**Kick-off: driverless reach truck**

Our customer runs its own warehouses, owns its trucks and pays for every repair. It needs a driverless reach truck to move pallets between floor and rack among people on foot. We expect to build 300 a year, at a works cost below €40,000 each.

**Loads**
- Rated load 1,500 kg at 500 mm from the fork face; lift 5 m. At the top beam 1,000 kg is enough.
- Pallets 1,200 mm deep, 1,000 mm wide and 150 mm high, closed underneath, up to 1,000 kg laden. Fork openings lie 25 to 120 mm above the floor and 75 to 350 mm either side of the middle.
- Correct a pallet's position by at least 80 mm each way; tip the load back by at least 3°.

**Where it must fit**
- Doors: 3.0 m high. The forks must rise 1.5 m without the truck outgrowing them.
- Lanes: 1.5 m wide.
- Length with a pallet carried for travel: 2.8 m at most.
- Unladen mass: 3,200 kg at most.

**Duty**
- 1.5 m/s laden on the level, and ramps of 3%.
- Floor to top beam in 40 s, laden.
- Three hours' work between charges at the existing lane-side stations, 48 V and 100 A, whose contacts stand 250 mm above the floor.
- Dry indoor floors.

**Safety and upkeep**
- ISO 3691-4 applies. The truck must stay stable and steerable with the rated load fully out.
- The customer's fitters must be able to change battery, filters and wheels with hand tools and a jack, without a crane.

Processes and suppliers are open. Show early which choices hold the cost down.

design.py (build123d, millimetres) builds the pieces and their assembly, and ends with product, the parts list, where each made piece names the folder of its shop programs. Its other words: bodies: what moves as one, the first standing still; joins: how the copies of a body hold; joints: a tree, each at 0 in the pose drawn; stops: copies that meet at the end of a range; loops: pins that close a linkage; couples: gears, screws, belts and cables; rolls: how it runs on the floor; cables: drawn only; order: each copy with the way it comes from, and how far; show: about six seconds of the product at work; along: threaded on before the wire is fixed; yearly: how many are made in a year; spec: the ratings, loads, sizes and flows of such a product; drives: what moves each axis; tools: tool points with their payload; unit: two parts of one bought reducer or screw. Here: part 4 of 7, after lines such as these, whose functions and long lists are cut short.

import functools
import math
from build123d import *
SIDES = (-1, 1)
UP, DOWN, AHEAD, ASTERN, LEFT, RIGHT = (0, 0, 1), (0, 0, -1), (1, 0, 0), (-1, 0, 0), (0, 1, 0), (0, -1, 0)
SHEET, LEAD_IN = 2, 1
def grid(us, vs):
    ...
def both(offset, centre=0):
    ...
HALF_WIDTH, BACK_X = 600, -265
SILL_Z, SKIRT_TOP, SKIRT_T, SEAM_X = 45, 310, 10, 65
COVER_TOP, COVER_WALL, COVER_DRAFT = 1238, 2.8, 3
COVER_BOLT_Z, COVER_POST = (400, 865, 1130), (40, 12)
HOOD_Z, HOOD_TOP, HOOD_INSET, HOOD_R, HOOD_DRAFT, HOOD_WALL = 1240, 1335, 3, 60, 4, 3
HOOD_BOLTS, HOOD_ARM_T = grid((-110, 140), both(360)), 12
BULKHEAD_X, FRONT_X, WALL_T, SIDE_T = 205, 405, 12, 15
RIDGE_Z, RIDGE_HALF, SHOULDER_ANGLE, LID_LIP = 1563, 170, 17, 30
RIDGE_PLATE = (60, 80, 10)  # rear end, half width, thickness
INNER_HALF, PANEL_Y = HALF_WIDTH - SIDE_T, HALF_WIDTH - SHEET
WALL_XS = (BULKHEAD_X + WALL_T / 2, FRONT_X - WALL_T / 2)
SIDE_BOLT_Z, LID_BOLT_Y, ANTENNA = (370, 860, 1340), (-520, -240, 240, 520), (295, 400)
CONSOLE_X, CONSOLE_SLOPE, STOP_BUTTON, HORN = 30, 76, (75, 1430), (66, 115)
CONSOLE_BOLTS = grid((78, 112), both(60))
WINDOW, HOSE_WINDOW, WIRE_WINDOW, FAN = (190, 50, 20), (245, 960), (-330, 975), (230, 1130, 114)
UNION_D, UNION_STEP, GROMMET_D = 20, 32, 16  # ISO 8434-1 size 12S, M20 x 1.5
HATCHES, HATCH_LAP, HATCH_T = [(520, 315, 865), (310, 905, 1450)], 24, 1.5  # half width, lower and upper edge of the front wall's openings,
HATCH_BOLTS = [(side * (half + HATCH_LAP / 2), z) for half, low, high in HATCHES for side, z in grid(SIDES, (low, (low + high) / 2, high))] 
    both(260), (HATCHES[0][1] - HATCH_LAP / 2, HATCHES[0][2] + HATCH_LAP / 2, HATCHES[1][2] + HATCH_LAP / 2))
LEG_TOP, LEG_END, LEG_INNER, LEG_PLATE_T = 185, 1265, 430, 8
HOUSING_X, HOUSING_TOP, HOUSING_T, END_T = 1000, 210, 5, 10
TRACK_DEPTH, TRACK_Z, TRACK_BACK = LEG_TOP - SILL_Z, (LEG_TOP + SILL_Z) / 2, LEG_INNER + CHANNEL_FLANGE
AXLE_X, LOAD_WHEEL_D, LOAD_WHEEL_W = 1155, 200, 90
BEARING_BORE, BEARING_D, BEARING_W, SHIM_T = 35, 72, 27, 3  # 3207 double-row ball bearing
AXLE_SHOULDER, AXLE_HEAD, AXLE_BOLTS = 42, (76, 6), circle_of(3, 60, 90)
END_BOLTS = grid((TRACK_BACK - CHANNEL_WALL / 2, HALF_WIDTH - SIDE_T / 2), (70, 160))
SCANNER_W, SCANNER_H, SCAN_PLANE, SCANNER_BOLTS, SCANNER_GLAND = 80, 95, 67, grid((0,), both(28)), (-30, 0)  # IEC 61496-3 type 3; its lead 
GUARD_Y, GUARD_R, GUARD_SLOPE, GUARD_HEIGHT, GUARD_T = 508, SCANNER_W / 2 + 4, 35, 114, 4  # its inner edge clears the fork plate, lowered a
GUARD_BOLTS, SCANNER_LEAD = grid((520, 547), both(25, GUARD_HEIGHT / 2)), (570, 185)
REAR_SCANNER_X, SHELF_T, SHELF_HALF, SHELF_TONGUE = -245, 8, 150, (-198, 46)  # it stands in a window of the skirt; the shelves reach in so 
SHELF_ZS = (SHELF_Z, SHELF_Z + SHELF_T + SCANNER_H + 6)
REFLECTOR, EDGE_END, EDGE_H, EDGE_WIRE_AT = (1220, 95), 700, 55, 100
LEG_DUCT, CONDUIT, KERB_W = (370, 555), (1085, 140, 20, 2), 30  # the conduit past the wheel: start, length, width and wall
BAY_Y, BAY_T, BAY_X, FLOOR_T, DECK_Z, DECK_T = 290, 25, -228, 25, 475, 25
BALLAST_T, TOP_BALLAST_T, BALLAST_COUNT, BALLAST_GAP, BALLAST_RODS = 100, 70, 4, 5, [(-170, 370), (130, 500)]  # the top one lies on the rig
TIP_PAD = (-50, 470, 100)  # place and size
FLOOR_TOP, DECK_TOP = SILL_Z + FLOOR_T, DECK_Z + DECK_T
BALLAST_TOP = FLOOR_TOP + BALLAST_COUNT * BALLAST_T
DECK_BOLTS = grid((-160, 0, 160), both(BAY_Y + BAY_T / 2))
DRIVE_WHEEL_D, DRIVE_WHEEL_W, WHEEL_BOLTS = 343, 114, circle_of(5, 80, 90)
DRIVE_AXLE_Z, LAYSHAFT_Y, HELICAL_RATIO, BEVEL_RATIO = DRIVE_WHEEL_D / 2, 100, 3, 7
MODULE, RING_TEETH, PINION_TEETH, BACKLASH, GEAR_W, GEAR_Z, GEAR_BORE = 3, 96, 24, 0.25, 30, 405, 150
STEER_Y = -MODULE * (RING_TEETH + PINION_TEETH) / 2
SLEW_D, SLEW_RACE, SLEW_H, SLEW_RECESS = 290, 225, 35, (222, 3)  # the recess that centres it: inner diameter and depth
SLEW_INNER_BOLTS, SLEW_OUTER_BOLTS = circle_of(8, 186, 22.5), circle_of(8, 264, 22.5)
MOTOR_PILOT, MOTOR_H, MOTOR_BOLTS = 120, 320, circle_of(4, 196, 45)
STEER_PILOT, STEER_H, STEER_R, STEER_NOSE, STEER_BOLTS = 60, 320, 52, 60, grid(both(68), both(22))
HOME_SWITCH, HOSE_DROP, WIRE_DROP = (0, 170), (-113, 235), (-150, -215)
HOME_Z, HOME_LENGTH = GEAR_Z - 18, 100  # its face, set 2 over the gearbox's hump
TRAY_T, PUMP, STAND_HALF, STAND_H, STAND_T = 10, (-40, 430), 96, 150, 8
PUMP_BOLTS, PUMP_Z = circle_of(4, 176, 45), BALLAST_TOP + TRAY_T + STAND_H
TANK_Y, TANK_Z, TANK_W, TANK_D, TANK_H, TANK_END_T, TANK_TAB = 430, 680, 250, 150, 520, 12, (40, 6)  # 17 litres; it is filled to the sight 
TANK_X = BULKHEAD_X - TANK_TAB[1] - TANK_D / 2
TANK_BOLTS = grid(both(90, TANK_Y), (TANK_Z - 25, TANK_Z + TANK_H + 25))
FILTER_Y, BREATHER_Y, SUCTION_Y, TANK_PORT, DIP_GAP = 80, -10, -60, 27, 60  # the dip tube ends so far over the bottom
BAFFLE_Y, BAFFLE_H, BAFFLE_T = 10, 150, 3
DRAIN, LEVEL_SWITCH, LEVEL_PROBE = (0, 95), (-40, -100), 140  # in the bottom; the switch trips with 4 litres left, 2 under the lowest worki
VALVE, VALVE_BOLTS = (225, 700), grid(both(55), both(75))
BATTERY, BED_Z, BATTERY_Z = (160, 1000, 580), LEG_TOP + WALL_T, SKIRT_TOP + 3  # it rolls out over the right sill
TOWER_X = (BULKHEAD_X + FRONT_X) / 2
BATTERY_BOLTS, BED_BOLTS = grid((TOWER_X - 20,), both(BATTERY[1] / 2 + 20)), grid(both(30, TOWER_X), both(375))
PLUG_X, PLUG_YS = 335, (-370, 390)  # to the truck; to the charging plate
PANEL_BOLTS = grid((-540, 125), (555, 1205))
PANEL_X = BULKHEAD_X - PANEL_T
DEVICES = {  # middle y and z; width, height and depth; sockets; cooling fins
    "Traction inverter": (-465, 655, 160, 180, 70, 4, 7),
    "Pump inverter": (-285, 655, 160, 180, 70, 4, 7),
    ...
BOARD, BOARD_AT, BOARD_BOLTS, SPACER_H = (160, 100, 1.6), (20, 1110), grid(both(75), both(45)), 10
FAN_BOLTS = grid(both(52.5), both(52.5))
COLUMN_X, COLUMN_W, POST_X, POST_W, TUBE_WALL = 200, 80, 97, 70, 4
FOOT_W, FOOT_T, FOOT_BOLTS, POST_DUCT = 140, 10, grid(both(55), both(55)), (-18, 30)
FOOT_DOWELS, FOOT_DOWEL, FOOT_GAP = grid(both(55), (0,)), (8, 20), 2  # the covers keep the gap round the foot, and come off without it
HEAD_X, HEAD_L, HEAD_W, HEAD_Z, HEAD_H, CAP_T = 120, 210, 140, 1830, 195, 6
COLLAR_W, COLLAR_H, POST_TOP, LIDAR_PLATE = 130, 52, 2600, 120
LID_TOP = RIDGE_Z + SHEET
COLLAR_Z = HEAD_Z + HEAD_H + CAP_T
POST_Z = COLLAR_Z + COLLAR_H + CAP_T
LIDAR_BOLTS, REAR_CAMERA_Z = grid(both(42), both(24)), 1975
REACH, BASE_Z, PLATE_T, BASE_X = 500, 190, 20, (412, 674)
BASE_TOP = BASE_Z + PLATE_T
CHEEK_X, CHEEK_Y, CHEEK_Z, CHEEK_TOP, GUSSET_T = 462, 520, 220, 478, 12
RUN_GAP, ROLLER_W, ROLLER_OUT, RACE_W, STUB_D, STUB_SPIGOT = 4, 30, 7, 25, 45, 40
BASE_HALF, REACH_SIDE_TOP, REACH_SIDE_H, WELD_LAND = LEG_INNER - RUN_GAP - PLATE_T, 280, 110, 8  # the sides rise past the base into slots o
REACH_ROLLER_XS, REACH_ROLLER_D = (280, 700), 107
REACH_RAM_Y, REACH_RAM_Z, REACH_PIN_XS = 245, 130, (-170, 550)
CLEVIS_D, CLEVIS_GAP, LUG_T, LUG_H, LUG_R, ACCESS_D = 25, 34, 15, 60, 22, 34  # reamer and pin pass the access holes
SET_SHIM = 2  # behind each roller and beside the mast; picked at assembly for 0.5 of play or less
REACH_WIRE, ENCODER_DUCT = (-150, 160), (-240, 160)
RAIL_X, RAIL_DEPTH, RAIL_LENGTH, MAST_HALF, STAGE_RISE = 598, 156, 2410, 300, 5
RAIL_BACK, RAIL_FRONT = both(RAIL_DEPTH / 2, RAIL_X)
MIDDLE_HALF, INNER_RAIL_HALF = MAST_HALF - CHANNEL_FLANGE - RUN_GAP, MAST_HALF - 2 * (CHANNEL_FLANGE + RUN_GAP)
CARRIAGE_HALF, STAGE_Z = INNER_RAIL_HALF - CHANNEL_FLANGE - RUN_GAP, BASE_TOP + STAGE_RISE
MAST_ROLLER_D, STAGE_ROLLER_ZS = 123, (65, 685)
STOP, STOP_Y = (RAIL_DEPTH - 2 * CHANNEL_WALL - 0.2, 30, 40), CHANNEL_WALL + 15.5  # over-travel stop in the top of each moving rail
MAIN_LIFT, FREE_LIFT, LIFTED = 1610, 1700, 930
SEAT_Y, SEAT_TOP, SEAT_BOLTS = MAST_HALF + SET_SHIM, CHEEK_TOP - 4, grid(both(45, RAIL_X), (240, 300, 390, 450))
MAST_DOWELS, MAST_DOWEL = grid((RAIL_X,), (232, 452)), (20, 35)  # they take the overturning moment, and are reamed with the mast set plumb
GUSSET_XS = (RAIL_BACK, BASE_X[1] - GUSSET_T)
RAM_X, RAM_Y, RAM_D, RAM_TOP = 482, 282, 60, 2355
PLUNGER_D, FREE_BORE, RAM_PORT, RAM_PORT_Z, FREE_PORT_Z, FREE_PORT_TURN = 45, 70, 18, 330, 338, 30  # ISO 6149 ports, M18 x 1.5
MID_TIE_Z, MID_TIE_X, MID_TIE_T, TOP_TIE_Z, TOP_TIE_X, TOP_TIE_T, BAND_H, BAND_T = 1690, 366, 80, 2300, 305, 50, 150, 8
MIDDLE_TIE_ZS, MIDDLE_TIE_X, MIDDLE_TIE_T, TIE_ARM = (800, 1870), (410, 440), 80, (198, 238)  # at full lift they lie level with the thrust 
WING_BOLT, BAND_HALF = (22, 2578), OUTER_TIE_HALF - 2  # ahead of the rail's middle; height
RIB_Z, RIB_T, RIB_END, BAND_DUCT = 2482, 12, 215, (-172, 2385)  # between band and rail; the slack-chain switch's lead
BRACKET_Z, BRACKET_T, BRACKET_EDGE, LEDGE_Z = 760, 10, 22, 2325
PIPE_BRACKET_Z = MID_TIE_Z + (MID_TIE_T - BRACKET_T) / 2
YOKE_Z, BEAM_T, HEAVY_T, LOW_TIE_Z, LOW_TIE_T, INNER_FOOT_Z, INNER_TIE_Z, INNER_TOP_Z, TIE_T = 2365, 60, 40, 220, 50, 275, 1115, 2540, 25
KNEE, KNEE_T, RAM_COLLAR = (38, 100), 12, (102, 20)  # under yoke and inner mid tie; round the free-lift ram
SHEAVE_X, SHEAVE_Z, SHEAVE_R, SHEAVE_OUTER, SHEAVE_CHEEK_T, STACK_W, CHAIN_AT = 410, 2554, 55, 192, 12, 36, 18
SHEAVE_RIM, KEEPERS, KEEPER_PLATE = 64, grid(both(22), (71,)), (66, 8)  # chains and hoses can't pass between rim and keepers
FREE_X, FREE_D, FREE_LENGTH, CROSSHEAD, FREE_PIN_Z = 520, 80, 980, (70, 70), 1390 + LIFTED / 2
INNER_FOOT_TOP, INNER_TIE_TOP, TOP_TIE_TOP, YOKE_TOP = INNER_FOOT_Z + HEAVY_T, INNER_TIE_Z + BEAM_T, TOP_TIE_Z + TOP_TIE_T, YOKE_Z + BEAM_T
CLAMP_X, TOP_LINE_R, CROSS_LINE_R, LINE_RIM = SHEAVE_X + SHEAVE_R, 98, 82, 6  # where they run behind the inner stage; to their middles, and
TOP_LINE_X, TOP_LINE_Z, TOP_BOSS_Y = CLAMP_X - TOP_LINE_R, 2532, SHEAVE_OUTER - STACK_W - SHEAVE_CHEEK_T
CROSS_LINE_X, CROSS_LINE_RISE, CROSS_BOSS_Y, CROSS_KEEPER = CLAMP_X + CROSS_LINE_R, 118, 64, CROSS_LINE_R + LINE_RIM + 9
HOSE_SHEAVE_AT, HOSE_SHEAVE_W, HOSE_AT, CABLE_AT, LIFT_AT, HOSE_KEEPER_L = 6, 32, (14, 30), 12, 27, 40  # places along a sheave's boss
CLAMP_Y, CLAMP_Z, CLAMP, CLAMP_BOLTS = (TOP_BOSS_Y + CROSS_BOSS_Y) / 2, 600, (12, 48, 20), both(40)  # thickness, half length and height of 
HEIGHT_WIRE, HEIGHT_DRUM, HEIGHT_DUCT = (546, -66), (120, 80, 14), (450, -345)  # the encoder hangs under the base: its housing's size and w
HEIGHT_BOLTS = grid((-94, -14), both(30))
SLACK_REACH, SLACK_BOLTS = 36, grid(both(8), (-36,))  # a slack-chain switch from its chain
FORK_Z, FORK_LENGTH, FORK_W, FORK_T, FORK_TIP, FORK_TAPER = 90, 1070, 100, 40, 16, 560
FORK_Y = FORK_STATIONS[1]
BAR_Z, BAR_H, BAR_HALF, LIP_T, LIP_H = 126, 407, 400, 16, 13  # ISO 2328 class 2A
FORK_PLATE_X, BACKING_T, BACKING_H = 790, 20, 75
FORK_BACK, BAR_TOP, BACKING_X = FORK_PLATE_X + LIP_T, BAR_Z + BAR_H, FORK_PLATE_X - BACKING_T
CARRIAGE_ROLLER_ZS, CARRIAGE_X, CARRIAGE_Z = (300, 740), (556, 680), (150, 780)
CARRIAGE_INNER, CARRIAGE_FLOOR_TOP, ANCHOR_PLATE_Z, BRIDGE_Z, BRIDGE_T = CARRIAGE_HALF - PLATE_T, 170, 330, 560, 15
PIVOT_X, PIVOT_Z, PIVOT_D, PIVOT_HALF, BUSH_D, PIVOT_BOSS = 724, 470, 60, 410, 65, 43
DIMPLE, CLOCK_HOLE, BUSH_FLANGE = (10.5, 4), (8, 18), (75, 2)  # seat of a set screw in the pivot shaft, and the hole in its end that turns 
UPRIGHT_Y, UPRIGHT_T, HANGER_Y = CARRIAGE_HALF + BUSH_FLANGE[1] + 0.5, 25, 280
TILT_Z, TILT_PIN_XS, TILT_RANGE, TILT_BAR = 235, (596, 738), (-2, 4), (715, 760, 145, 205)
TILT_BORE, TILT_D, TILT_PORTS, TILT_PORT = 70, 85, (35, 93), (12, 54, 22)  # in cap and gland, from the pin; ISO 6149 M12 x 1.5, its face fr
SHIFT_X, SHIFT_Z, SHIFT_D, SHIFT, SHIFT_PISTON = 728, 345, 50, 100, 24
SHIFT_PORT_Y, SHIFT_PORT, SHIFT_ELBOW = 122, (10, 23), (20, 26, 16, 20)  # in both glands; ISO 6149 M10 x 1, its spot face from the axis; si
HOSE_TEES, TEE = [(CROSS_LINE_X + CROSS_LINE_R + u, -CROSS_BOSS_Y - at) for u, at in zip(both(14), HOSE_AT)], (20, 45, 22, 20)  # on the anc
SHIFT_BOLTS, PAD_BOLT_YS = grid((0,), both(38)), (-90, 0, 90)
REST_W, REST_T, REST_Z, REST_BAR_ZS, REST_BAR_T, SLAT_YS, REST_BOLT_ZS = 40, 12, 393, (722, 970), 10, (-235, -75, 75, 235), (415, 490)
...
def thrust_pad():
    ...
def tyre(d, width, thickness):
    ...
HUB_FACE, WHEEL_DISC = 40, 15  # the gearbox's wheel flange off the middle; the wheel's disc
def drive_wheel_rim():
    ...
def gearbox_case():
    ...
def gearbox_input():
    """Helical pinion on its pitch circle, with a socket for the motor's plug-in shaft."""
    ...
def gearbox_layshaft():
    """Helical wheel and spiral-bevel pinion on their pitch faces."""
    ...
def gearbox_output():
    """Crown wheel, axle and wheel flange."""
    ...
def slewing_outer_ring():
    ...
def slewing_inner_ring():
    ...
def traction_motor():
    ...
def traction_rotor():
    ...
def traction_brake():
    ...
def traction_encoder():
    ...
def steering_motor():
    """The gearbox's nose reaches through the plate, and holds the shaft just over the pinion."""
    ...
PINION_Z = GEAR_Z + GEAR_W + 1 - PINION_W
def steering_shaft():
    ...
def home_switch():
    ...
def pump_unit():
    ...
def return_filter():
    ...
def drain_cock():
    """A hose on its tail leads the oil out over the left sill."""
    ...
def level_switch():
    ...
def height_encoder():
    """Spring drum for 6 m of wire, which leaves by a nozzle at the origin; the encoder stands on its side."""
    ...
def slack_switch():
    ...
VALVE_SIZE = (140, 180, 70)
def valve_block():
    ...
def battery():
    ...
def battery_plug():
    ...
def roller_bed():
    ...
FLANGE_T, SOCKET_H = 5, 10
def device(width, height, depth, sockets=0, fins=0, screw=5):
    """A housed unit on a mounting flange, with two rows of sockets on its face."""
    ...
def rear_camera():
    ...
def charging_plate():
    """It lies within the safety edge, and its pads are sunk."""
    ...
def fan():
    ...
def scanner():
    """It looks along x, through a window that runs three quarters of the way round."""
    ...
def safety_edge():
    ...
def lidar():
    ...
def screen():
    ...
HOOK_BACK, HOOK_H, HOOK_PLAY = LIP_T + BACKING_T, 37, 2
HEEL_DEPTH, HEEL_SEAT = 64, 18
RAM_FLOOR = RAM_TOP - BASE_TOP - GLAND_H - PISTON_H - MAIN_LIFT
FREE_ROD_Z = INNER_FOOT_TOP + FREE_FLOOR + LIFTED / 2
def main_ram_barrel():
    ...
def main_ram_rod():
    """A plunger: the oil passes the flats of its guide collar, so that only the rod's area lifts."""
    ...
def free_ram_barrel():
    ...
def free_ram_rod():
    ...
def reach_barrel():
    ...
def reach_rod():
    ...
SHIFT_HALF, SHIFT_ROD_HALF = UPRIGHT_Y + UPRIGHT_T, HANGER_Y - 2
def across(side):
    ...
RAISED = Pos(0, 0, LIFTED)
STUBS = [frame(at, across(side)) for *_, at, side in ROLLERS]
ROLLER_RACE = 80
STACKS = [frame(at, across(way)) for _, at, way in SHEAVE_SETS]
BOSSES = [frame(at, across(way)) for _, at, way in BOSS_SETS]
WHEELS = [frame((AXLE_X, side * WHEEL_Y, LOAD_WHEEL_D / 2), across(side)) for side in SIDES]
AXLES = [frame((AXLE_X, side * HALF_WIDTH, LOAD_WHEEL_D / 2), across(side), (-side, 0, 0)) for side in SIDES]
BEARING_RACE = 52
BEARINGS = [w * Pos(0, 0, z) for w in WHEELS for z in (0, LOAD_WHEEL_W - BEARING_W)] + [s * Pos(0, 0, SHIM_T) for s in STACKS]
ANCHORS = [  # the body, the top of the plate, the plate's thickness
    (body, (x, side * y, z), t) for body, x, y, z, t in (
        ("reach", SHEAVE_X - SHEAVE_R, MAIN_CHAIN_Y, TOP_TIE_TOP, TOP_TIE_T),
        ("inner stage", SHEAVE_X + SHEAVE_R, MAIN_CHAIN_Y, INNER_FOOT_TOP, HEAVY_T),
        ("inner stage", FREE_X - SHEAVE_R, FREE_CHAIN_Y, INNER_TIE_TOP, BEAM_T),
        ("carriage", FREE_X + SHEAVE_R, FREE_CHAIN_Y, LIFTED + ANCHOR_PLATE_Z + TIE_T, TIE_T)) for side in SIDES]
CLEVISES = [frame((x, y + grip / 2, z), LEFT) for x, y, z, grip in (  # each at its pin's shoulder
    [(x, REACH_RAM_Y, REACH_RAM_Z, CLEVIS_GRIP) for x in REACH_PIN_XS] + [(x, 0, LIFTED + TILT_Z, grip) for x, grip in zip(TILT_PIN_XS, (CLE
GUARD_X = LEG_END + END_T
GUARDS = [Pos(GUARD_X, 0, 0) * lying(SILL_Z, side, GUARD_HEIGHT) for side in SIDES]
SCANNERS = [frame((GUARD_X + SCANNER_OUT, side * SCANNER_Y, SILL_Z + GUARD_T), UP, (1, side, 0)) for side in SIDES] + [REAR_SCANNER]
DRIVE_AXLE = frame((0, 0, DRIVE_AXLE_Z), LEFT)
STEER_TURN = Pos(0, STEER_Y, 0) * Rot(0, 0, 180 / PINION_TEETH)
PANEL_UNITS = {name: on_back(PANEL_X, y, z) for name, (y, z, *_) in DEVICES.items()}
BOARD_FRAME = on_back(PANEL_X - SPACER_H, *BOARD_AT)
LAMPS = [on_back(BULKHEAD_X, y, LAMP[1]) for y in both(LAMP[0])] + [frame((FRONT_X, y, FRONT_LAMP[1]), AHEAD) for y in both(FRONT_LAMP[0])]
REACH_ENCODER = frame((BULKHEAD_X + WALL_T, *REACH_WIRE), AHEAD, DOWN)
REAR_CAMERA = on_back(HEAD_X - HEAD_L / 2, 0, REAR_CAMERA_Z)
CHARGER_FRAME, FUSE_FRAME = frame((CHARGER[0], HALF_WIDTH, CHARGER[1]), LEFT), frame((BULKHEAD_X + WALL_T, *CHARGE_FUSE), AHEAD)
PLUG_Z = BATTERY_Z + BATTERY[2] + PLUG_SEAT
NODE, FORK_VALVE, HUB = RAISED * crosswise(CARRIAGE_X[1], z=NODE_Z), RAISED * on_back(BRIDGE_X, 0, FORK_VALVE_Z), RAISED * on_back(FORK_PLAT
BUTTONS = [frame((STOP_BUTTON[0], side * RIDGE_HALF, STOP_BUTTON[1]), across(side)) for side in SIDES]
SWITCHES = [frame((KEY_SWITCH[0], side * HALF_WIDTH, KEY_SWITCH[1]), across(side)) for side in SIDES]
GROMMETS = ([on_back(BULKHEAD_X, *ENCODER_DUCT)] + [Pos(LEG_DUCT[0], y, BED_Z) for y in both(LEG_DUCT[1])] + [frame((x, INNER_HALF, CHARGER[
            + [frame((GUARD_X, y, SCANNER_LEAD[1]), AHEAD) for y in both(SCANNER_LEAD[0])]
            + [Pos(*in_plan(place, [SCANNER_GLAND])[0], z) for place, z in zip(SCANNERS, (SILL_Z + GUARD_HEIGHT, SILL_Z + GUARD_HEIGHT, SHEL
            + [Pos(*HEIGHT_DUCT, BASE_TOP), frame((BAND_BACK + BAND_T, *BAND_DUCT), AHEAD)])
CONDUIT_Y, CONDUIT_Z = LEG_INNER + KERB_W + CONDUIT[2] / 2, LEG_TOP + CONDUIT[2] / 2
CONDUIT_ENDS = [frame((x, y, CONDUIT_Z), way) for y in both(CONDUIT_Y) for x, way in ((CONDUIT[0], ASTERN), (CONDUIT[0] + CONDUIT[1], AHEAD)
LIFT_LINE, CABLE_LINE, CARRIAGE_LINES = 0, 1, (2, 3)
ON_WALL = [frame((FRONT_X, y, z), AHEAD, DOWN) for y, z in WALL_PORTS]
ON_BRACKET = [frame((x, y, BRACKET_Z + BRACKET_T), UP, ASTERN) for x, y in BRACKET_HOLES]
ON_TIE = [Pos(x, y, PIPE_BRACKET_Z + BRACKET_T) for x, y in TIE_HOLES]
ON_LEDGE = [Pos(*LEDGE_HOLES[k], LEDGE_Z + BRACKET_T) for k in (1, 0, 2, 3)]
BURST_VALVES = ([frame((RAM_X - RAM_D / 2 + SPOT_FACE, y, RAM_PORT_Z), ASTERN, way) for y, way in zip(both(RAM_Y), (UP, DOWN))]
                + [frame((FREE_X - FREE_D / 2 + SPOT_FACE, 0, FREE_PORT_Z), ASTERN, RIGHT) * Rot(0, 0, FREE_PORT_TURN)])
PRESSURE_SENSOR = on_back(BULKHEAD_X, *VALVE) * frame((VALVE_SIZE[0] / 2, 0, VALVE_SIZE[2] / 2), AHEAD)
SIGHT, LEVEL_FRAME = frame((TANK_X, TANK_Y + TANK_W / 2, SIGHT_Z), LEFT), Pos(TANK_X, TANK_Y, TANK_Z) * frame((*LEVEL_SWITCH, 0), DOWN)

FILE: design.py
SLACK_SWITCHES = [TOP_SLACK_SWITCH, RAISED * CARRIAGE_SLACK_SWITCH]
STOPS = [(RAIL_X, side * (half - STOP_Y), STAGE_Z + RAIL_LENGTH - STOP[2] / 2) for half, side in grid((MIDDLE_HALF, INNER_RAIL_HALF), SIDES)]
KEEPER_SEATS = [frame((SHEAVE_X + u, side * SHEAVE_OUTER, SHEAVE_Z + v), across(side)) for side in SIDES for u, v in KEEPERS]
HOSE_KEEPERS = ([frame((SHEAVE_X + KEEPERS[1][0], side * TOP_BOSS_Y, SHEAVE_Z + KEEPERS[1][1]), across(-side)) for side in SIDES]
                + [Pos(0, 0, CROSS_KEEPER) * place for place in BOSSES[2:]])
WING_SEATS = [frame((RAIL_X + WING_BOLT[0], side * MAST_HALF, WING_BOLT[1]), across(side)) for side in SIDES]
BUSHES = [RAISED * frame((PIVOT_X, y, PIVOT_Z), way) for y, way in ((-CARRIAGE_HALF, RIGHT), (CARRIAGE_HALF, LEFT), (-HANGER_Y - UPRIGHT_T, RIGHT), (HANGER_Y, RIGHT))]
HORN_FRAME = Pos(*HORN, LID_TOP)
AERIALS = [on_lid(ANTENNA[0], y) for y in both(ANTENNA[1])]
FORKS = [RAISED * frame((FORK_BACK, y + FORK_W / 2, FORK_Z), RIGHT) for y in both(FORK_Y)]
SHIFTER = RAISED * frame((SHIFT_X, 0, SHIFT_Z), LEFT)
SLIDE_PAD = RAISED * crosswise(TILT_BAR[1], z=sum(TILT_BAR[2:]) / 2)
END_WASHERS = ([frame((SHEAVE_X, side * (SHEAVE_OUTER + SHEAVE_CHEEK_T), SHEAVE_Z), across(side)) for side in SIDES]
               + [frame((FREE_X, side * CROSS_PIN_L / 2, FREE_PIN_Z), across(side)) for side in SIDES] + [frame((0, STEER_Y, PINION_Z), DOWN)])
REACH_RAM, TILT_RAM = frame((REACH_PIN_XS[0], REACH_RAM_Y, REACH_RAM_Z), AHEAD, UP), RAISED * frame((TILT_PIN_XS[0], 0, TILT_Z), AHEAD, UP)
PORT_ADAPTERS = [TILT_RAM * frame((TILT_PORT[1], 0, z), AHEAD) for z in TILT_PORTS]
SHIFT_ELBOWS = [RAISED * frame((SHIFT_X, side * SHIFT_PORT_Y, SHIFT_Z + SHIFT_PORT[1]), UP, across(-side)) for side in SIDES]
TEES = [RAISED * frame((x, y, ANCHOR_PLATE_Z + TIE_T), UP, LEFT) for x, y in HOSE_TEES]
PALLET_Z = LIFTED + FORK_Z + PALLET_DECK - PALLET[2]
NUT_H, THIN_NUT_H, COVER_WASHER_T = 14.8, 8, 1.6
COVER_SEATS = [cover_post_frame(side, z) * Pos(0, 0, COVER_WALL) for side, z in grid(SIDES, COVER_BOLT_Z)] + [Pos(x, y, HOOD_TOP) for x, y in HOOD_BOLTS]
CLAMP_SEATS = [on_back(CLAMP_X - CLAMP[0], y + u, CLAMP_Z + CLAMP[2] / 2) for y, u in grid(both(CLAMP_Y), CLAMP_BOLTS)]
BALLAST_SEATS = [Pos(x, side * y, BALLAST_TOP + t) for side, t in zip(SIDES, (TOP_BALLAST_T, TRAY_T)) for x, y in BALLAST_RODS]
BALLAST_ROD_L, LONG_ROD_L = (BALLAST_TOP + t + WASHER_T + 22 - SILL_Z for t in (TRAY_T, TOP_BALLAST_T))


def flange_bolts(place, size):
    return [place * Pos(u, v, FLANGE_T) for u, v in device_bolts(*size[:2])]


def rails(half, z):
    return [Pos(RAIL_X, side * half, z) * Rot(0, 0, 90 + 90 * side) for side in SIDES]


def lugs(x, y, z, turn=0):
    return [frame((x, y + offset, z), RIGHT) * Rot(0, 0, turn) for offset in (-CLEVIS_GAP / 2, CLEVIS_GAP / 2 + LUG_T)]


SCREWS = {  # standard, thread, length, and where the head bears
    "Axle screw": ("ISO10642", 6, 20, [a * Pos(u, v, AXLE_HEAD[1]) for a in AXLES for u, v in AXLE_BOLTS]),
    "Leg end screw": ("ISO10642", 8, 25, [frame((GUARD_X, side * y, z), AHEAD) for side in SIDES for y, z in END_BOLTS]),
    "Guard screw": ("ISO4762", 6, 12, [frame((GUARD_X + GUARD_T, side * y, SILL_Z + z), AHEAD) for side in SIDES for y, z in GUARD_BOLTS]),
    "Leg scanner screw": ("ISO4762", 5, 12, [s * frame((u, v, -GUARD_T), DOWN) for s in SCANNERS[:2] for u, v in SCANNER_BOLTS]),
    "Rear scanner screw": ("ISO4762", 5, 16, [REAR_SCANNER * frame((u, v, -SHELF_T), DOWN) for u, v in SCANNER_BOLTS]),
    "Wheel bolt": ("ISO4762", 12, 35, [DRIVE_AXLE * frame((u, v, HUB_FACE - WHEEL_DISC), DOWN) for u, v in WHEEL_BOLTS]),
    "Ring gear screw": ("ISO4762", 10, 70, [Pos(u, v, GEAR_Z + GEAR_W + SLEW_H - 11) for u, v in SLEW_INNER_BOLTS]),
    "Slewing screw": ("ISO4762", 10, 50, [Pos(u, v, DECK_TOP) for u, v in SLEW_OUTER_BOLTS]),
    "Traction motor screw": ("ISO4762", 10, 35, [Pos(u, v, DECK_TOP + 15) for u, v in MOTOR_BOLTS]),
    "Steering motor screw": ("ISO4762", 8, 30, [Pos(u, STEER_Y + v, DECK_TOP + 12) for u, v in STEER_BOLTS]),
    "Drive plate screw": ("ISO4762", 12, 45, [Pos(x, y, DECK_TOP) for x, y in DECK_BOLTS]),
    "Pump screw": ("ISO4762", 8, 22, [Pos(PUMP[0] + u, PUMP[1] + v, PUMP_Z + 14) for u, v in PUMP_BOLTS]),
    "Tank screw": ("ISO4762", 8, 16, [on_back(BULKHEAD_X - TANK_TAB[1], y, z) for y, z in TANK_BOLTS]),
    "Valve screw": ("ISO4762", 8, 80, [on_back(BULKHEAD_X - VALVE_SIZE[2], VALVE[0] + u, VALVE[1] + v) for u, v in VALVE_BOLTS]),
    "Bed screw": ("ISO4762", 8, 16, [Pos(x, y, BED_Z + FLANGE_T) for x, y in BED_BOLTS]),
    "Battery screw": ("ISO4762", 10, 25, [Pos(x, y, BATTERY_Z + 10) for x, y in BATTERY_BOLTS]),
    "Charge fuse screw": ("ISO4762", 5, 12, flange_bolts(FUSE_FRAME, FUSE_SIZE)),
    "Panel screw": ("ISO4762", 6, 16, [on_back(PANEL_X, y, z) for y, z in PANEL_BOLTS]),
    "Panel unit screw": ("ISO4762", 5, 10, [b for name, row in DEVICES.items() for b in flange_bolts(PANEL_UNITS[name], row[2:])]),
    "Board screw": ("ISO4762", 3, 6, [BOARD_FRAME * Pos(u, v, BOARD[2]) for u, v in BOARD_BOLTS]),
    "Fan screw": ("ISO4762", 4, 35, [on_back(BULKHEAD_X - 25, FAN[0] + u, FAN[1] + v) for u, v in FAN_BOLTS]),
    "Lamp screw": ("ISO4762", 5, 12, [b for lamp in LAMPS for b in flange_bolts(lamp, LAMP_SIZE)]),
    "Encoder screw": ("ISO4762", 5, 12, flange_bolts(REACH_ENCODER, ENCODER_SIZE)),
    "Height encoder screw": ("ISO4762", 6, 30, [Pos(*HEIGHT_WIRE, BASE_TOP) * Pos(u, v) for u, v in HEIGHT_BOLTS]),
    "Charger screw": ("ISO4762", 5, 12, flange_bolts(CHARGER_FRAME, CHARGER_SIZE)),
    "Rear camera screw": ("ISO4762", 4, 10, flange_bolts(REAR_CAMERA, CAMERA_SIZE)),
    "Node screw": ("ISO4762", 5, 12, flange_bolts(NODE, NODE_SIZE)),
    "Fork valve screw": ("ISO4762", 5, 12, flange_bolts(FORK_VALVE, FORK_VALVE_SIZE)),
    "Hub screw": ("ISO4762", 5, 12, flange_bolts(HUB, HUB_SIZE)),
    "Cover screw": ("ISO7380", 6, 12, [place * Pos(0, 0, COVER_WASHER_T) for place in COVER_SEATS]),
    "Side panel screw": ("ISO7380", 6, 12, [frame((x, side * HALF_WIDTH, z), across(side)) for side in SIDES for x, z in grid(WALL_XS, SIDE_BOLT_Z)]),
    "Front panel screw": ("ISO7380", 6, 12, [frame((FRONT_X + HATCH_T, y, z), AHEAD) for y, z in HATCH_BOLTS]),
    "Lid screw": ("ISO7380", 6, 12, [on_lid(x, y) for y, x in grid(LID_BOLT_Y, WALL_XS)]),
    "Screen screw": ("ISO4762", 4, 8, [screen_frame() * frame((u, v, -SHEET), DOWN) for u, v in SCREEN_BOLTS]),
    "Console screw": ("ISO7380", 6, 12, [Pos(x, y, LID_TOP) for x, y in CONSOLE_BOLTS]),
    "Post screw": ("ISO4762", 10, 20, [Pos(COLUMN_X + u, v, RIDGE_Z + FOOT_T) for u, v in FOOT_BOLTS]),
    "Lidar screw": ("ISO4762", 4, 10, [Pos(POST_X + u, v, POST_TOP + CAP_T + 5) for u, v in LIDAR_BOLTS]),
    "Mast screw": ("ISO4762", 12, 35, [frame((x, side * (SEAT_Y + PLATE_T), z), across(side)) for side in SIDES for x, z in SEAT_BOLTS]),
    "Cheek screw": ("ISO7380", 6, 12, [frame((x + GUSSET_T / 2, side * CHEEK_Y, z), across(side)) for side in SIDES for x, z in grid(GUSSET_XS, CHEEK_BOLT_ZS)]),
    "Ram foot screw": ("ISO4762", 12, 40, [frame((RAM_X, y, BASE_Z), DOWN) for y in both(RAM_Y)]),
    "Yoke screw": ("ISO4762", 12, 80, [Pos(RAM_X, y, YOKE_TOP) for y in both(RAM_Y)]),
    "Wing screw": ("ISO4762", 12, 65, [place * Pos(0, 0, BAND_HALF - MAST_HALF) for place in WING_SEATS]),
    "Stop screw": ("ISO10642", 12, 35, [frame((x + side * RAIL_DEPTH / 2, y, z), (side, 0, 0)) for x, y, z in STOPS for side in SIDES]),
    "Keeper screw": ("ISO4762", 8, 120, [place * Pos(0, 0, SHEAVE_CHEEK_T) for place in KEEPER_SEATS[1::2]]),
    "Rear keeper screw": ("ISO4762", 8, 60, [place * Pos(0, 0, SHEAVE_CHEEK_T) for place in KEEPER_SEATS[::2]]),
    "Crosshead keeper screw": ("ISO4762", 8, 50, [place * Pos(0, 0, HOSE_KEEPER_L) for place in HOSE_KEEPERS[2:]]),
    "Boss screw": ("ISO10642", 8, 50, [place * Pos(0, 0, BOSS_L + END_WASHER_T) for place in BOSSES]),
    "Slack switch screw": ("ISO4762", 5, 16, [place * Pos(u, v, FLANGE_T) for place in SLACK_SWITCHES for u, v in SLACK_BOLTS]),
    "Free ram screw": ("ISO4762", 12, 60, [frame((FREE_X, 0, INNER_FOOT_Z), DOWN)]),
    "Clamp screw": ("ISO4762", 6, 35, [place * Pos(0, 0, COVER_WASHER_T) for place in CLAMP_SEATS]),
    "End screw": ("ISO10642", 8, 20, [w * Pos(0, 0, END_WASHER_T) for w in END_WASHERS]),
    "Crosshead set screw": ("ISO4026", 8, 16, [frame((FREE_X + r + 16, 0, FREE_PIN_Z + z), AHEAD) for r, z in ((PIN_R, 0), (ROD_SPIGOT[0] / 2 - 0.02, ROD_SPIGOT[1] / 2 - CROSSHEAD_DROP))]),
    "Pivot set screw": ("ISO4026", 10, 16, [RAISED * Pos(PIVOT_X, y, PIVOT_Z + PIVOT_R - DIMPLE[1] - (DIMPLE[0] - 10) / 2 * DRILL_POINT + 16) for y in DIMPLE_YS]),
    "Pad screw": ("ISO10642", 6, 20, [SLIDE_PAD * Pos(y, 0, PAD_T - PAD_WEAR) for y in PAD_BOLT_YS]),
    "Shift barrel screw": ("ISO4762", 8, 25, [SHIFTER * Pos(u, v, SHIFT_HALF + 6) for u, v in SHIFT_BOLTS]),
    "Shift rod screw": ("ISO4026", 16, 40, [RAISED * frame((SHIFT_X, side * (SHIFT_ROD_HALF + 40), SHIFT_Z), across(side)) for side in SIDES]),
    "Fork lock screw": ("ISO4762", 10, 65, [RAISED * Pos(BACKING_X + BACKING_T / 2, y, BAR_TOP + HOOK_H) for y in both(FORK_Y)]),
    "Backrest screw": ("ISO4762", 8, 30, [RAISED * frame((FORK_PLATE_X + LIP_T / 2, side * (BAR_HALF + REST_T), z), across(side)) for side, z in grid(SIDES, REST_BOLT_ZS)]),
    "Pallet switch screw": ("ISO4762", 6, 30, [RAISED * frame((FORK_BACK + HEEL_SEAT, y, z), AHEAD) for y, z in grid(both(HEEL_Y), HEEL_BOLT_ZS)]),
    "Pallet camera screw": ("ISO4762", 5, 45, [RAISED * frame((FORK_PLATE_X + LIP_T / 2, y, BAR_Z - 36), DOWN) for y in CAMERA_BOLT_YS]),
}


def screws(name):
    standard, d, length, places = SCREWS[name]
    screw = button_screw(length) if standard == "ISO7380" else {"ISO4762": cap_screw, "ISO10642": countersunk_screw, "ISO4026": set_screw}[standard](d, length)
    return each(screw, places)


def each(piece, places):
    return [place * piece for place in places]


def unit(name):
    return PANEL_UNITS[name] * device(*DEVICES[name][2:])


if __name__ == "__main__":
    assembly = Compound(children=[
        crosswise(BULKHEAD_X) * make_bulkhead(),  # Bulkhead-1
        crosswise(FRONT_X - WALL_T) * make_front_wall(),  # Front wall-1
        lying(LEG_TOP) * make_battery_floor(),  # Battery floor-1
        lengthwise(-1, INNER_HALF, SIDE_T) * make_right_side_plate(),  # Right side plate-1
        lengthwise(1, INNER_HALF, SIDE_T) * make_left_side_plate(),  # Left side plate-1
        frame((BULKHEAD_X + WALL_T, -TRACK_BACK, TRACK_Z), AHEAD, DOWN) * make_right_track(),  # Right track-1
        frame((BULKHEAD_X + WALL_T, TRACK_BACK, TRACK_Z), AHEAD, UP) * make_left_track(),  # Left track-1
        *each(make_leg_plate(), [lying(z, side, LEG_PLATE_T) for side, z in grid(SIDES, (SILL_Z, LEG_TOP - LEG_PLATE_T))]),  # Leg plate
        *each(make_wheel_kerb(), [lying(LEG_TOP, side, HOUSING_TOP - LEG_TOP) for side in SIDES]),  # Wheel kerb
        *each(make_leg_conduit(), [frame((CONDUIT[0], y, CONDUIT_Z), AHEAD) for y in both(CONDUIT_Y)]),  # Leg conduit
        *each(conduit_bush(), CONDUIT_ENDS),  # Conduit bush
        *each(make_wheel_hood(), [lying(HOUSING_TOP, side, HOUSING_T) for side in SIDES]),  # Wheel hood
        lying(SILL_Z) * make_skirt(),  # Skirt-1
        *each(make_scanner_shelf(), [lying(z) for z in SHELF_ZS]),  # Scanner shelf
        *each(make_ballast_floor(), [lying(SILL_Z, side, FLOOR_T) for side in SIDES]),  # Ballast floor
        *each(make_tip_pad(), [Pos(TIP_PAD[0], y, SILL_Z - FLOOR_T) for y in both(TIP_PAD[1])]),  # Tip pad
        *each(make_bay_wall(), [lengthwise(side, BAY_Y, BAY_T) for side in SIDES]),  # Bay wall
        *each(make_clevis_lug(), lugs(REACH_PIN_XS[0], REACH_RAM_Y, REACH_RAM_Z) + lugs(REACH_PIN_XS[1], REACH_RAM_Y, REACH_RAM_Z, 180)),  # Clevis lug
        lying(RIDGE_Z - RIDGE_PLATE[2]) * make_ridge_plate(),  # Ridge plate-1
        *each(make_cover_post(), [cover_post_frame(side) * Pos(0, 0, -COVER_POST[1]) for side in SIDES]),  # Cover post
        *each(make_post_tie(), [lying(COVER_BOLT_Z[-1] + 15, side, HOOD_ARM_T) for side in SIDES]),  # Post tie
        *each(make_hood_arm(), [Pos(0, y, HOOD_TOP - HOOD_WALL - HOOD_ARM_T) for _, y in HOOD_BOLTS[:2]]),  # Hood arm
        *each(make_ballast(), [lying(FLOOR_TOP + k * BALLAST_T, side, BALLAST_T) for side, k in grid(SIDES, range(BALLAST_COUNT))]),  # Ballast
        lying(BALLAST_TOP, -1, TOP_BALLAST_T) * make_top_ballast(),  # Top ballast-1
        *each(studding(BALLAST_ROD_L), [s * Pos(0, 0, WASHER_T + 22) for s in BALLAST_SEATS[2:]]),  # Ballast rod
        *each(studding(LONG_ROD_L), [s * Pos(0, 0, WASHER_T + 22) for s in BALLAST_SEATS[:2]]),  # Long ballast rod
        *each(ring(17, 30, WASHER_T), BALLAST_SEATS),  # Ballast washer
        *each(nut(16, 24, NUT_H), [s * Pos(0, 0, WASHER_T) for s in BALLAST_SEATS]),  # Ballast nut
        *each(load_wheel_hub(), WHEELS),  # Load wheel
        *each(tyre(LOAD_WHEEL_D, LOAD_WHEEL_W, 18), WHEELS),  # Load tyre
        *each(ring(BEARING_BORE, BEARING_RACE, BEARING_W), BEARINGS),  # Bearing inner ring
        *each(ring(BEARING_RACE + 0.1, BEARING_D, BEARING_W), BEARINGS),  # Bearing outer ring
        *each(make_distance_tube(), [w * Pos(0, 0, BEARING_W) for w in WHEELS]),  # Distance tube
        *each(make_shim(), [w * Pos(0, 0, -SHIM_T) for w in WHEELS] + [s * Pos(0, 0, z) for s in STACKS for z in (0, SHIM_T + BEARING_W)] + [s * Pos(0, 0, STACK_W - SHIM_T) for s in STACKS[:2]]),  # Shim
        *each(make_load_axle(), AXLES),  # Load axle
        crosswise(LEG_END) * make_right_leg_end(),  # Right leg end-1
        crosswise(LEG_END) * make_leg_end(),  # Leg end-1
        *each(stud_unit(30, 10, 6, END_T), [frame((LEG_END, side * (LEG_INNER + 20), TRACK_Z), ASTERN) for side in SIDES]),  # Buffer
        *each(stud_unit(45, 6, 6, 12), [frame((REFLECTOR[0], side * HALF_WIDTH, REFLECTOR[1]), across(side)) for side in SIDES]),  # Reflector
        *each(make_scanner_guard(), GUARDS),  # Scanner guard
        *each(scanner(), SCANNERS),  # Safety scanner

        lying(SILL_Z) * safety_edge(),  # Safety edge-1
        CHARGER_FRAME * charging_plate(),  # Charging plate-1
        lying(DECK_Z) * make_drive_plate(),  # Drive plate-1
        lying(DECK_Z + SLEW_RECESS[1] - SLEW_H) * slewing_outer_ring(),  # Slewing outer ring-1
        lying(GEAR_Z + GEAR_W) * slewing_inner_ring(),  # Slewing inner ring-1
        lying(GEAR_Z) * make_ring_gear(),  # Ring gear-1
        lying(0) * gearbox_case(),  # Gearbox case-1
        lying(0) * gearbox_input(),  # Gearbox input-1
        Pos(0, LAYSHAFT_Y, 0) * gearbox_layshaft(),  # Gearbox layshaft-1
        DRIVE_AXLE * gearbox_output(),  # Gearbox output-1
        DRIVE_AXLE * drive_wheel_rim(),  # Drive wheel-1
        DRIVE_AXLE * Pos(0, 0, -DRIVE_WHEEL_W / 2) * tyre(DRIVE_WHEEL_D, DRIVE_WHEEL_W, 25),  # Drive tyre-1
        lying(DECK_TOP) * traction_motor(),  # Traction motor-1
        lying(DECK_TOP) * traction_rotor(),  # Traction rotor-1
        lying(DECK_TOP + MOTOR_H) * traction_brake(),  # Traction brake-1
        lying(DECK_TOP + MOTOR_H + 55) * traction_encoder(),  # Traction encoder-1
        Pos(0, STEER_Y, DECK_TOP) * steering_motor(),  # Steering motor-1
        STEER_TURN * lying(DECK_TOP) * steering_shaft(),  # Steering shaft-1
        STEER_TURN * lying(PINION_Z) * make_steering_pinion(),  # Steering pinion-1
        Pos(*HOME_SWITCH, HOME_Z) * home_switch(),  # Home switch-1
        Pos(*HOME_SWITCH, DECK_Z - 6) * nut(12, 18, 6),  # Home switch nut-1
        lying(BALLAST_TOP) * make_pump_tray(),  # Pump tray-1
        Pos(*PUMP, BALLAST_TOP + TRAY_T) * make_pump_stand(),  # Pump stand-1
        Pos(*PUMP, PUMP_Z) * pump_unit(),  # Pump unit-1
        Pos(TANK_X, TANK_Y, TANK_Z + TANK_END_T) * make_tank_shell(),  # Tank shell-1
        Pos(TANK_X, TANK_Y, TANK_Z) * make_tank_bottom(),  # Tank bottom-1
        frame((TANK_X, TANK_Y + BAFFLE_Y, TANK_Z + TANK_END_T), RIGHT) * make_tank_baffle(),  # Tank baffle-1
        Pos(TANK_X, TANK_Y, TANK_Z + TANK_H - TANK_END_T) * make_tank_lid(),  # Tank lid-1
        *each(make_tank_tab(), [on_back(BULKHEAD_X, TANK_Y, z) * Rot(0, 0, turn) for z, turn in ((TANK_Z, 180), (TANK_Z + TANK_H, 0))]),  # Tank tab
        Pos(TANK_X, TANK_Y + FILTER_Y, TANK_Z + TANK_H) * return_filter(),  # Return filter-1
        Pos(TANK_X, TANK_Y + BREATHER_Y, TANK_Z + TANK_H) * stud_unit(45, 40, 16, 12),  # Breather-1
        frame((TANK_X, TANK_Y + SUCTION_Y, TANK_Z), DOWN) * stud_unit(38, 25, TANK_PORT, 12),  # Suction fitting-1
        SIGHT * make_sight_boss(),  # Sight boss-1
        SIGHT * Pos(0, 0, TANK_END_T) * stud_unit(38, 9, TANK_PORT, 11),  # Sight glass-1
        Pos(TANK_X, TANK_Y, TANK_Z) * frame((*DRAIN, 0), DOWN, ASTERN) * drain_cock(),  # Drain cock-1
        LEVEL_FRAME * level_switch(),  # Level switch-1
        on_back(BULKHEAD_X, *VALVE) * valve_block(),  # Valve block-1
        PRESSURE_SENSOR * stud_unit(24, 60, 14, 12),  # Pressure sensor-1
        Pos(TOWER_X, 0, BED_Z) * roller_bed(),  # Roller bed-1
        Pos(TOWER_X, 0, BATTERY_Z) * battery(),  # Battery-1
        *each(battery_plug(), [Pos(PLUG_X, y, PLUG_Z) for y in PLUG_YS]),  # Battery plug
        FUSE_FRAME * device(*FUSE_SIZE, 2),  # Charge fuse-1
        crosswise(PANEL_X) * make_electrical_panel(),  # Electrical panel-1
        unit("Traction inverter"),  # Traction inverter-1
        unit("Pump inverter"),  # Pump inverter-1
        unit("Steering fuse"),  # Steering fuse-1
        unit("Steering drive"),  # Steering drive-1
        unit("Main contactor"),  # Main contactor-1
        unit("Main fuse"),  # Main fuse-1
        unit("Converter"),  # Converter-1
        unit("Computer"),  # Computer-1
        unit("Safety controller"),  # Safety controller-1
        unit("Network switch"),  # Network switch-1
        *each(board_spacer(), [BOARD_FRAME * Pos(u, v, -SPACER_H) for u, v in BOARD_BOLTS]),  # Board spacer
        BOARD_FRAME * make_io_board(),  # IO board-1
        on_back(BULKHEAD_X, *FAN[:2]) * fan(),  # Fan-1
        *each(device(*LAMP_SIZE), LAMPS),  # Signal lamp
        REACH_ENCODER * device(*ENCODER_SIZE),  # Draw-wire encoder-1
        Pos(*HEIGHT_WIRE, BASE_Z) * height_encoder(),  # Height encoder-1
        *each(eye_bolt(), [frame((BASE_X[0] + 20, REACH_WIRE[0] + ENCODER_WIRE, BASE_Z), DOWN, LEFT), RAISED * frame((*HEIGHT_WIRE, ANCHOR_PLATE_Z), DOWN)]),  # Wire eye
        lying(0) * make_rear_cover(),  # Rear cover-1
        lying(0) * make_trim_strip(),  # Trim strip-1
        lying(0) * make_hood(),  # Hood-1
        *each(ring(6.4, 18, COVER_WASHER_T), COVER_SEATS),  # Cover washer
        *each(grommet(), GROMMETS),  # Grommet
        *each(window_lining(), [on_back(BULKHEAD_X, *at) for at in (WIRE_WINDOW, HOSE_WINDOW)]),  # Window lining
        *each(banjo(UNION_D, UNION_TAIL), [ON_WALL[k] for k in (LIFT_LINE, *CARRIAGE_LINES)]),  # Bulkhead elbow
        ON_WALL[CABLE_LINE] * banjo(UNION_D, UNION_TAIL),  # Angled feed-through-1
        ON_BRACKET[LIFT_LINE] * banjo(UNION_D, UNION_TAIL, 3),  # Lift manifold-1
        *each(union(), [ON_BRACKET[k] for k in CARRIAGE_LINES] + [row[k] for row in (ON_TIE, ON_LEDGE) for k in (LIFT_LINE, *CARRIAGE_LINES)]),  # Bulkhead union
        *each(union(), [row[CABLE_LINE] for row in (ON_BRACKET, ON_TIE, ON_LEDGE)]),  # Feed-through
        *each(banjo(RAM_PORT, 12), BURST_VALVES),  # Burst valve
        *each(make_side_panel(), [lengthwise(side, PANEL_Y, SHEET) for side in SIDES]),  # Side panel
        crosswise(FRONT_X) * make_front_panel(),  # Front panel-1
        SWITCHES[0] * stud_unit(24, 4, 16, 30),  # Key switch-1
        SWITCHES[1] * stud_unit(24, 4, 16, 30),  # Reset button-1
        lying(0) * make_tower_lid(),  # Tower lid-1
        *each(stud_unit(60, 20, 16, 14), AERIALS),  # Aerial
        *each(nut(16, 24, THIN_NUT_H), [p * Pos(0, 0, -SHEET - THIN_NUT_H) for p in SWITCHES + AERIALS + [HORN_FRAME]]),  # Thin nut
        lying(0) * make_console(),  # Console-1
        screen_frame() * screen(),  # Screen-1
        HORN_FRAME * stud_unit(60, 32, 16, 14),  # Horn-1
        *each(stop_button(), BUTTONS),  # Stop button
        *each(nut(22, 27, 6), [b * Pos(0, 0, -SHEET - 6) for b in BUTTONS]),  # Button nut
        *each(dowel(*FOOT_DOWEL), [Pos(COLUMN_X + u, v, RIDGE_Z - RIDGE_PLATE[2]) for u, v in FOOT_DOWELS]),  # Post dowel
        Pos(COLUMN_X, 0, RIDGE_Z) * make_post_foot(),  # Post foot-1
        Pos(COLUMN_X, 0, RIDGE_Z + FOOT_T) * make_column(),  # Column-1
        lying(HEAD_Z - CAP_T) * make_head_floor(),  # Head floor-1
        Pos(HEAD_X, 0, HEAD_Z) * make_head(),  # Head-1
        lying(HEAD_Z + HEAD_H) * make_head_roof(),  # Head roof-1
        Pos(POST_X, 0, COLLAR_Z) * make_collar(),  # Collar-1
        Pos(POST_X, 0, POST_Z - CAP_T) * make_collar_cap(),  # Collar cap-1
        Pos(POST_X, 0, POST_Z) * make_lidar_post(),  # Lidar post-1
        Pos(POST_X, 0, POST_TOP) * make_lidar_plate(),  # Lidar plate-1
        Pos(POST_X, 0, POST_TOP + CAP_T) * lidar(),  # Lidar-1
        REAR_CAMERA * rear_camera(),  # Rear camera-1
        REACH_RAM * reach_barrel(),  # Reach barrel-1
        REACH_RAM * reach_rod(),  # Reach rod-1
        *each(make_clevis_pin(), [c * Pos(0, 0, -CLEVIS_SHOULDER) for c in CLEVISES[:3]]),  # Clevis pin
        CLEVISES[3] * Pos(0, 0, -TILT_SHOULDER) * make_tilt_pin(),  # Tilt pin-1
        *each(ring(17, 30, WASHER_T), CLEVISES),  # Pin washer
        *each(e_clip(), [c * Pos(0, 0, CLIP_AT + 0.05) * Rot(0, 0, turn) for c, turn in zip(CLEVISES, (90, 270, 90, 90))]),  # Pin clip
        lying(BASE_Z) * make_reach_base(),  # Reach base-1
        Pos(BASE_X[0] + 3, 0, BASE_TOP) * make_cross_bar(),  # Cross bar-1
        *each(make_reach_side(), [lengthwise(side, BASE_HALF, PLATE_T) for side in SIDES]),  # Reach side
        *each(make_mast_seat(), [lengthwise(side, SEAT_Y, PLATE_T) for side in SIDES]),  # Mast seat
        *each(make_mast_shim(), [lengthwise(side, MAST_HALF, SET_SHIM) for side in SIDES]),  # Mast shim
        *each(dowel(*MAST_DOWEL), [frame((x, side * (SEAT_Y + PLATE_T), z), across(-side)) for side in SIDES for x, z in MAST_DOWELS]),  # Mast dowel
        *each(make_gusset(), [crosswise(x, side, GUSSET_T) for side, x in grid(SIDES, GUSSET_XS)]),  # Gusset
        lying(0) * make_right_cheek(),  # Right cheek-1
        lying(0) * make_left_cheek(),  # Left cheek-1
        *each(make_roller_stub(), STUBS),  # Roller stub
        *each(ring(STUB_D + 0.2, 55, SET_SHIM), [s * Pos(0, 0, ROLLER_OUT - SET_SHIM) for s in STUBS]),  # Roller shim
        *each(ring(STUB_D, ROLLER_RACE, RACE_W), [s * Pos(0, 0, ROLLER_OUT) for s in STUBS[:4]]),  # Reach roller race
        *each(roller_ring(REACH_ROLLER_D), [s * Pos(0, 0, ROLLER_OUT) for s in STUBS[:4]]),  # Reach roller
        *each(thrust_pad(), [s * Pos(0, 0, ROLLER_OUT + RACE_W) for s in STUBS[:4]]),  # Reach thrust pad
        *each(ring(STUB_D, ROLLER_RACE, RACE_W), [s * Pos(0, 0, ROLLER_OUT) for s in STUBS[4:]]),  # Mast roller race
        *each(roller_ring(MAST_ROLLER_D), [s * Pos(0, 0, ROLLER_OUT) for s in STUBS[4:]]),  # Mast roller
        *each(thrust_pad(), [s * Pos(0, 0, ROLLER_OUT + RACE_W) for s in STUBS[4:]]),  # Mast thrust pad
        *each(make_outer_rail(), rails(MAST_HALF, BASE_TOP)),  # Outer rail
        lying(MID_TIE_Z) * make_outer_mid_tie(),  # Outer mid tie-1
        lying(TOP_TIE_Z) * make_outer_top_tie(),  # Outer top tie-1
        lying(TOP_TIE_TOP) * make_mast_band(),  # Mast band-1
        *each(make_band_rib(), [lying(RIB_Z, side, RIB_T) for side in SIDES]),  # Band rib
        *each(ring(13, 24, BAND_HALF - BAND_T - MAST_HALF), WING_SEATS),  # Wing spacer
        lying(BRACKET_Z) * make_hose_bracket(),  # Hose bracket-1
        lying(PIPE_BRACKET_Z) * make_pipe_bracket(),  # Pipe bracket-1
        lying(LEDGE_Z) * make_hose_ledge(),  # Hose ledge-1
        *each(main_ram_barrel(), [Pos(RAM_X, y, BASE_TOP) for y in both(RAM_Y)]),  # Main barrel
        *each(main_ram_rod(), [Pos(RAM_X, y, BASE_TOP + RAM_FLOOR) for y in both(RAM_Y)]),  # Main rod
        *each(make_stage_rail(), rails(MIDDLE_HALF, STAGE_Z) + rails(INNER_RAIL_HALF, STAGE_Z)),  # Stage rail
        *each(make_stage_stop(), [Pos(*at) for at in STOPS]),  # Stage stop
        *each(make_mast_knee(), [lengthwise(side, half - 32, KNEE_T, RAIL_BACK, z) for half, z in ((MIDDLE_HALF, YOKE_Z), (INNER_RAIL_HALF, INNER_TIE_Z)) for side in SIDES]),  # Mast knee
        lying(LOW_TIE_Z) * make_middle_low_tie(),  # Middle low tie-1
        *each(make_middle_tie(), [lying(z) for z in MIDDLE_TIE_ZS]),  # Middle tie
        lying(YOKE_Z) * make_yoke(),  # Yoke-1
        *each(make_sheave_cheek(), [frame((SHEAVE_X, side * (SHEAVE_OUTER + SHEAVE_CHEEK_T), SHEAVE_Z), across(-side), (side, 0, 0)) for side in SIDES]),  # Sheave cheek
        *each(make_inner_sheave_cheek(), [lengthwise(side, TOP_BOSS_Y, SHEAVE_CHEEK_T, SHEAVE_X, SHEAVE_Z) for side in SIDES]),  # Inner sheave cheek
        *each(ring(8.4, 12, STACK_W), [place * Pos(0, 0, -STACK_W) for place in KEEPER_SEATS]),  # Keeper sleeve
        *each(ring(8.4, 12, HOSE_KEEPER_L), HOSE_KEEPERS),  # Hose keeper
        *each(lock_nut(), [place * Pos(0, 0, HOSE_KEEPER_L) for place in HOSE_KEEPERS[:2]]),  # Keeper nut
        *each(make_sheave_pin(), [w * Pos(0, 0, -SHEAVE_PIN_L) for w in END_WASHERS[:2]]),  # Sheave pin
        *each(make_chain_sheave(), [s * Pos(0, 0, SHIM_T) for s in STACKS]),  # Chain sheave
        *each(make_sheave_boss(), BOSSES),  # Sheave boss
        BOSSES[1] * Pos(0, 0, HOSE_SHEAVE_AT) * make_hose_sheave(),  # Hose sheave-1
        BOSSES[0] * Pos(0, 0, HOSE_SHEAVE_AT) * make_cable_sheave(),  # Cable sheave-1
        *each(make_crosshead_sheave(), [place * Pos(0, 0, HOSE_SHEAVE_AT) for place in BOSSES[2:]]),  # Crosshead sheave
        *each(make_end_washer(), END_WASHERS + [place * Pos(0, 0, BOSS_L) for place in BOSSES]),  # End washer
        lying(INNER_FOOT_Z) * make_inner_foot(),  # Inner foot-1
        lying(INNER_TIE_Z) * make_inner_mid_tie(),  # Inner mid tie-1
        Pos(FREE_X, 0, INNER_TIE_TOP) * make_ram_collar(),  # Ram collar-1
        lying(INNER_TOP_Z) * make_inner_top_tie(),  # Inner top tie-1
        *each(make_clamp_lug(), [lying(CLAMP_Z, side, CLAMP[2]) for side in SIDES]),  # Clamp lug
        *each(make_hose_clamp(), [Pos(CLAMP_X, y, CLAMP_Z + CLAMP[2] / 2) * Rot(0, turn, 0) * Pos(0, 0, -CLAMP[2] / 2) for turn, y in grid((0, 180), both(CLAMP_Y))]),  # Hose clamp
        *each(ring(6.4, 18, COVER_WASHER_T), CLAMP_SEATS),  # Clamp washer
        Pos(FREE_X, 0, INNER_FOOT_TOP) * free_ram_barrel(),  # Free barrel-1
        Pos(FREE_X, 0, FREE_ROD_Z) * free_ram_rod(),  # Free rod-1
        Pos(FREE_X, 0, FREE_PIN_Z) * make_crosshead(),  # Crosshead-1
        Pos(FREE_X, 0, FREE_PIN_Z + KEEPER_PLATE[0]) * make_chain_keeper(),  # Chain keeper-1
        *each(make_crosshead_cheek(), [lengthwise(side, CROSS_BOSS_Y - SHEAVE_CHEEK_T, SHEAVE_CHEEK_T, CROSS_LINE_X, FREE_PIN_Z + CROSS_LINE_RISE) for side in SIDES]),  # Crosshead cheek
        frame((FREE_X, 0, FREE_PIN_Z), LEFT) * make_crosshead_pin(),  # Crosshead pin-1
        *each(chain_anchor(), [Pos(*at) for _, at, _ in ANCHORS]),  # Chain anchor
        *each(nut(16, 24, NUT_H), [Pos(*at) for _, at, _ in ANCHORS]),  # Anchor lock nut
        *each(nut(16, 24, NUT_H), [Pos(*at) * Pos(0, 0, -t - NUT_H) for _, at, t in ANCHORS]),  # Anchor nut
        *each(slack_switch(), SLACK_SWITCHES),  # Slack chain switch
        *each(make_roller_plate(), [RAISED * lengthwise(side, CARRIAGE_INNER, PLATE_T) for side in SIDES]),  # Roller plate
        RAISED * lying(CARRIAGE_Z[0]) * make_carriage_floor(),  # Carriage floor-1
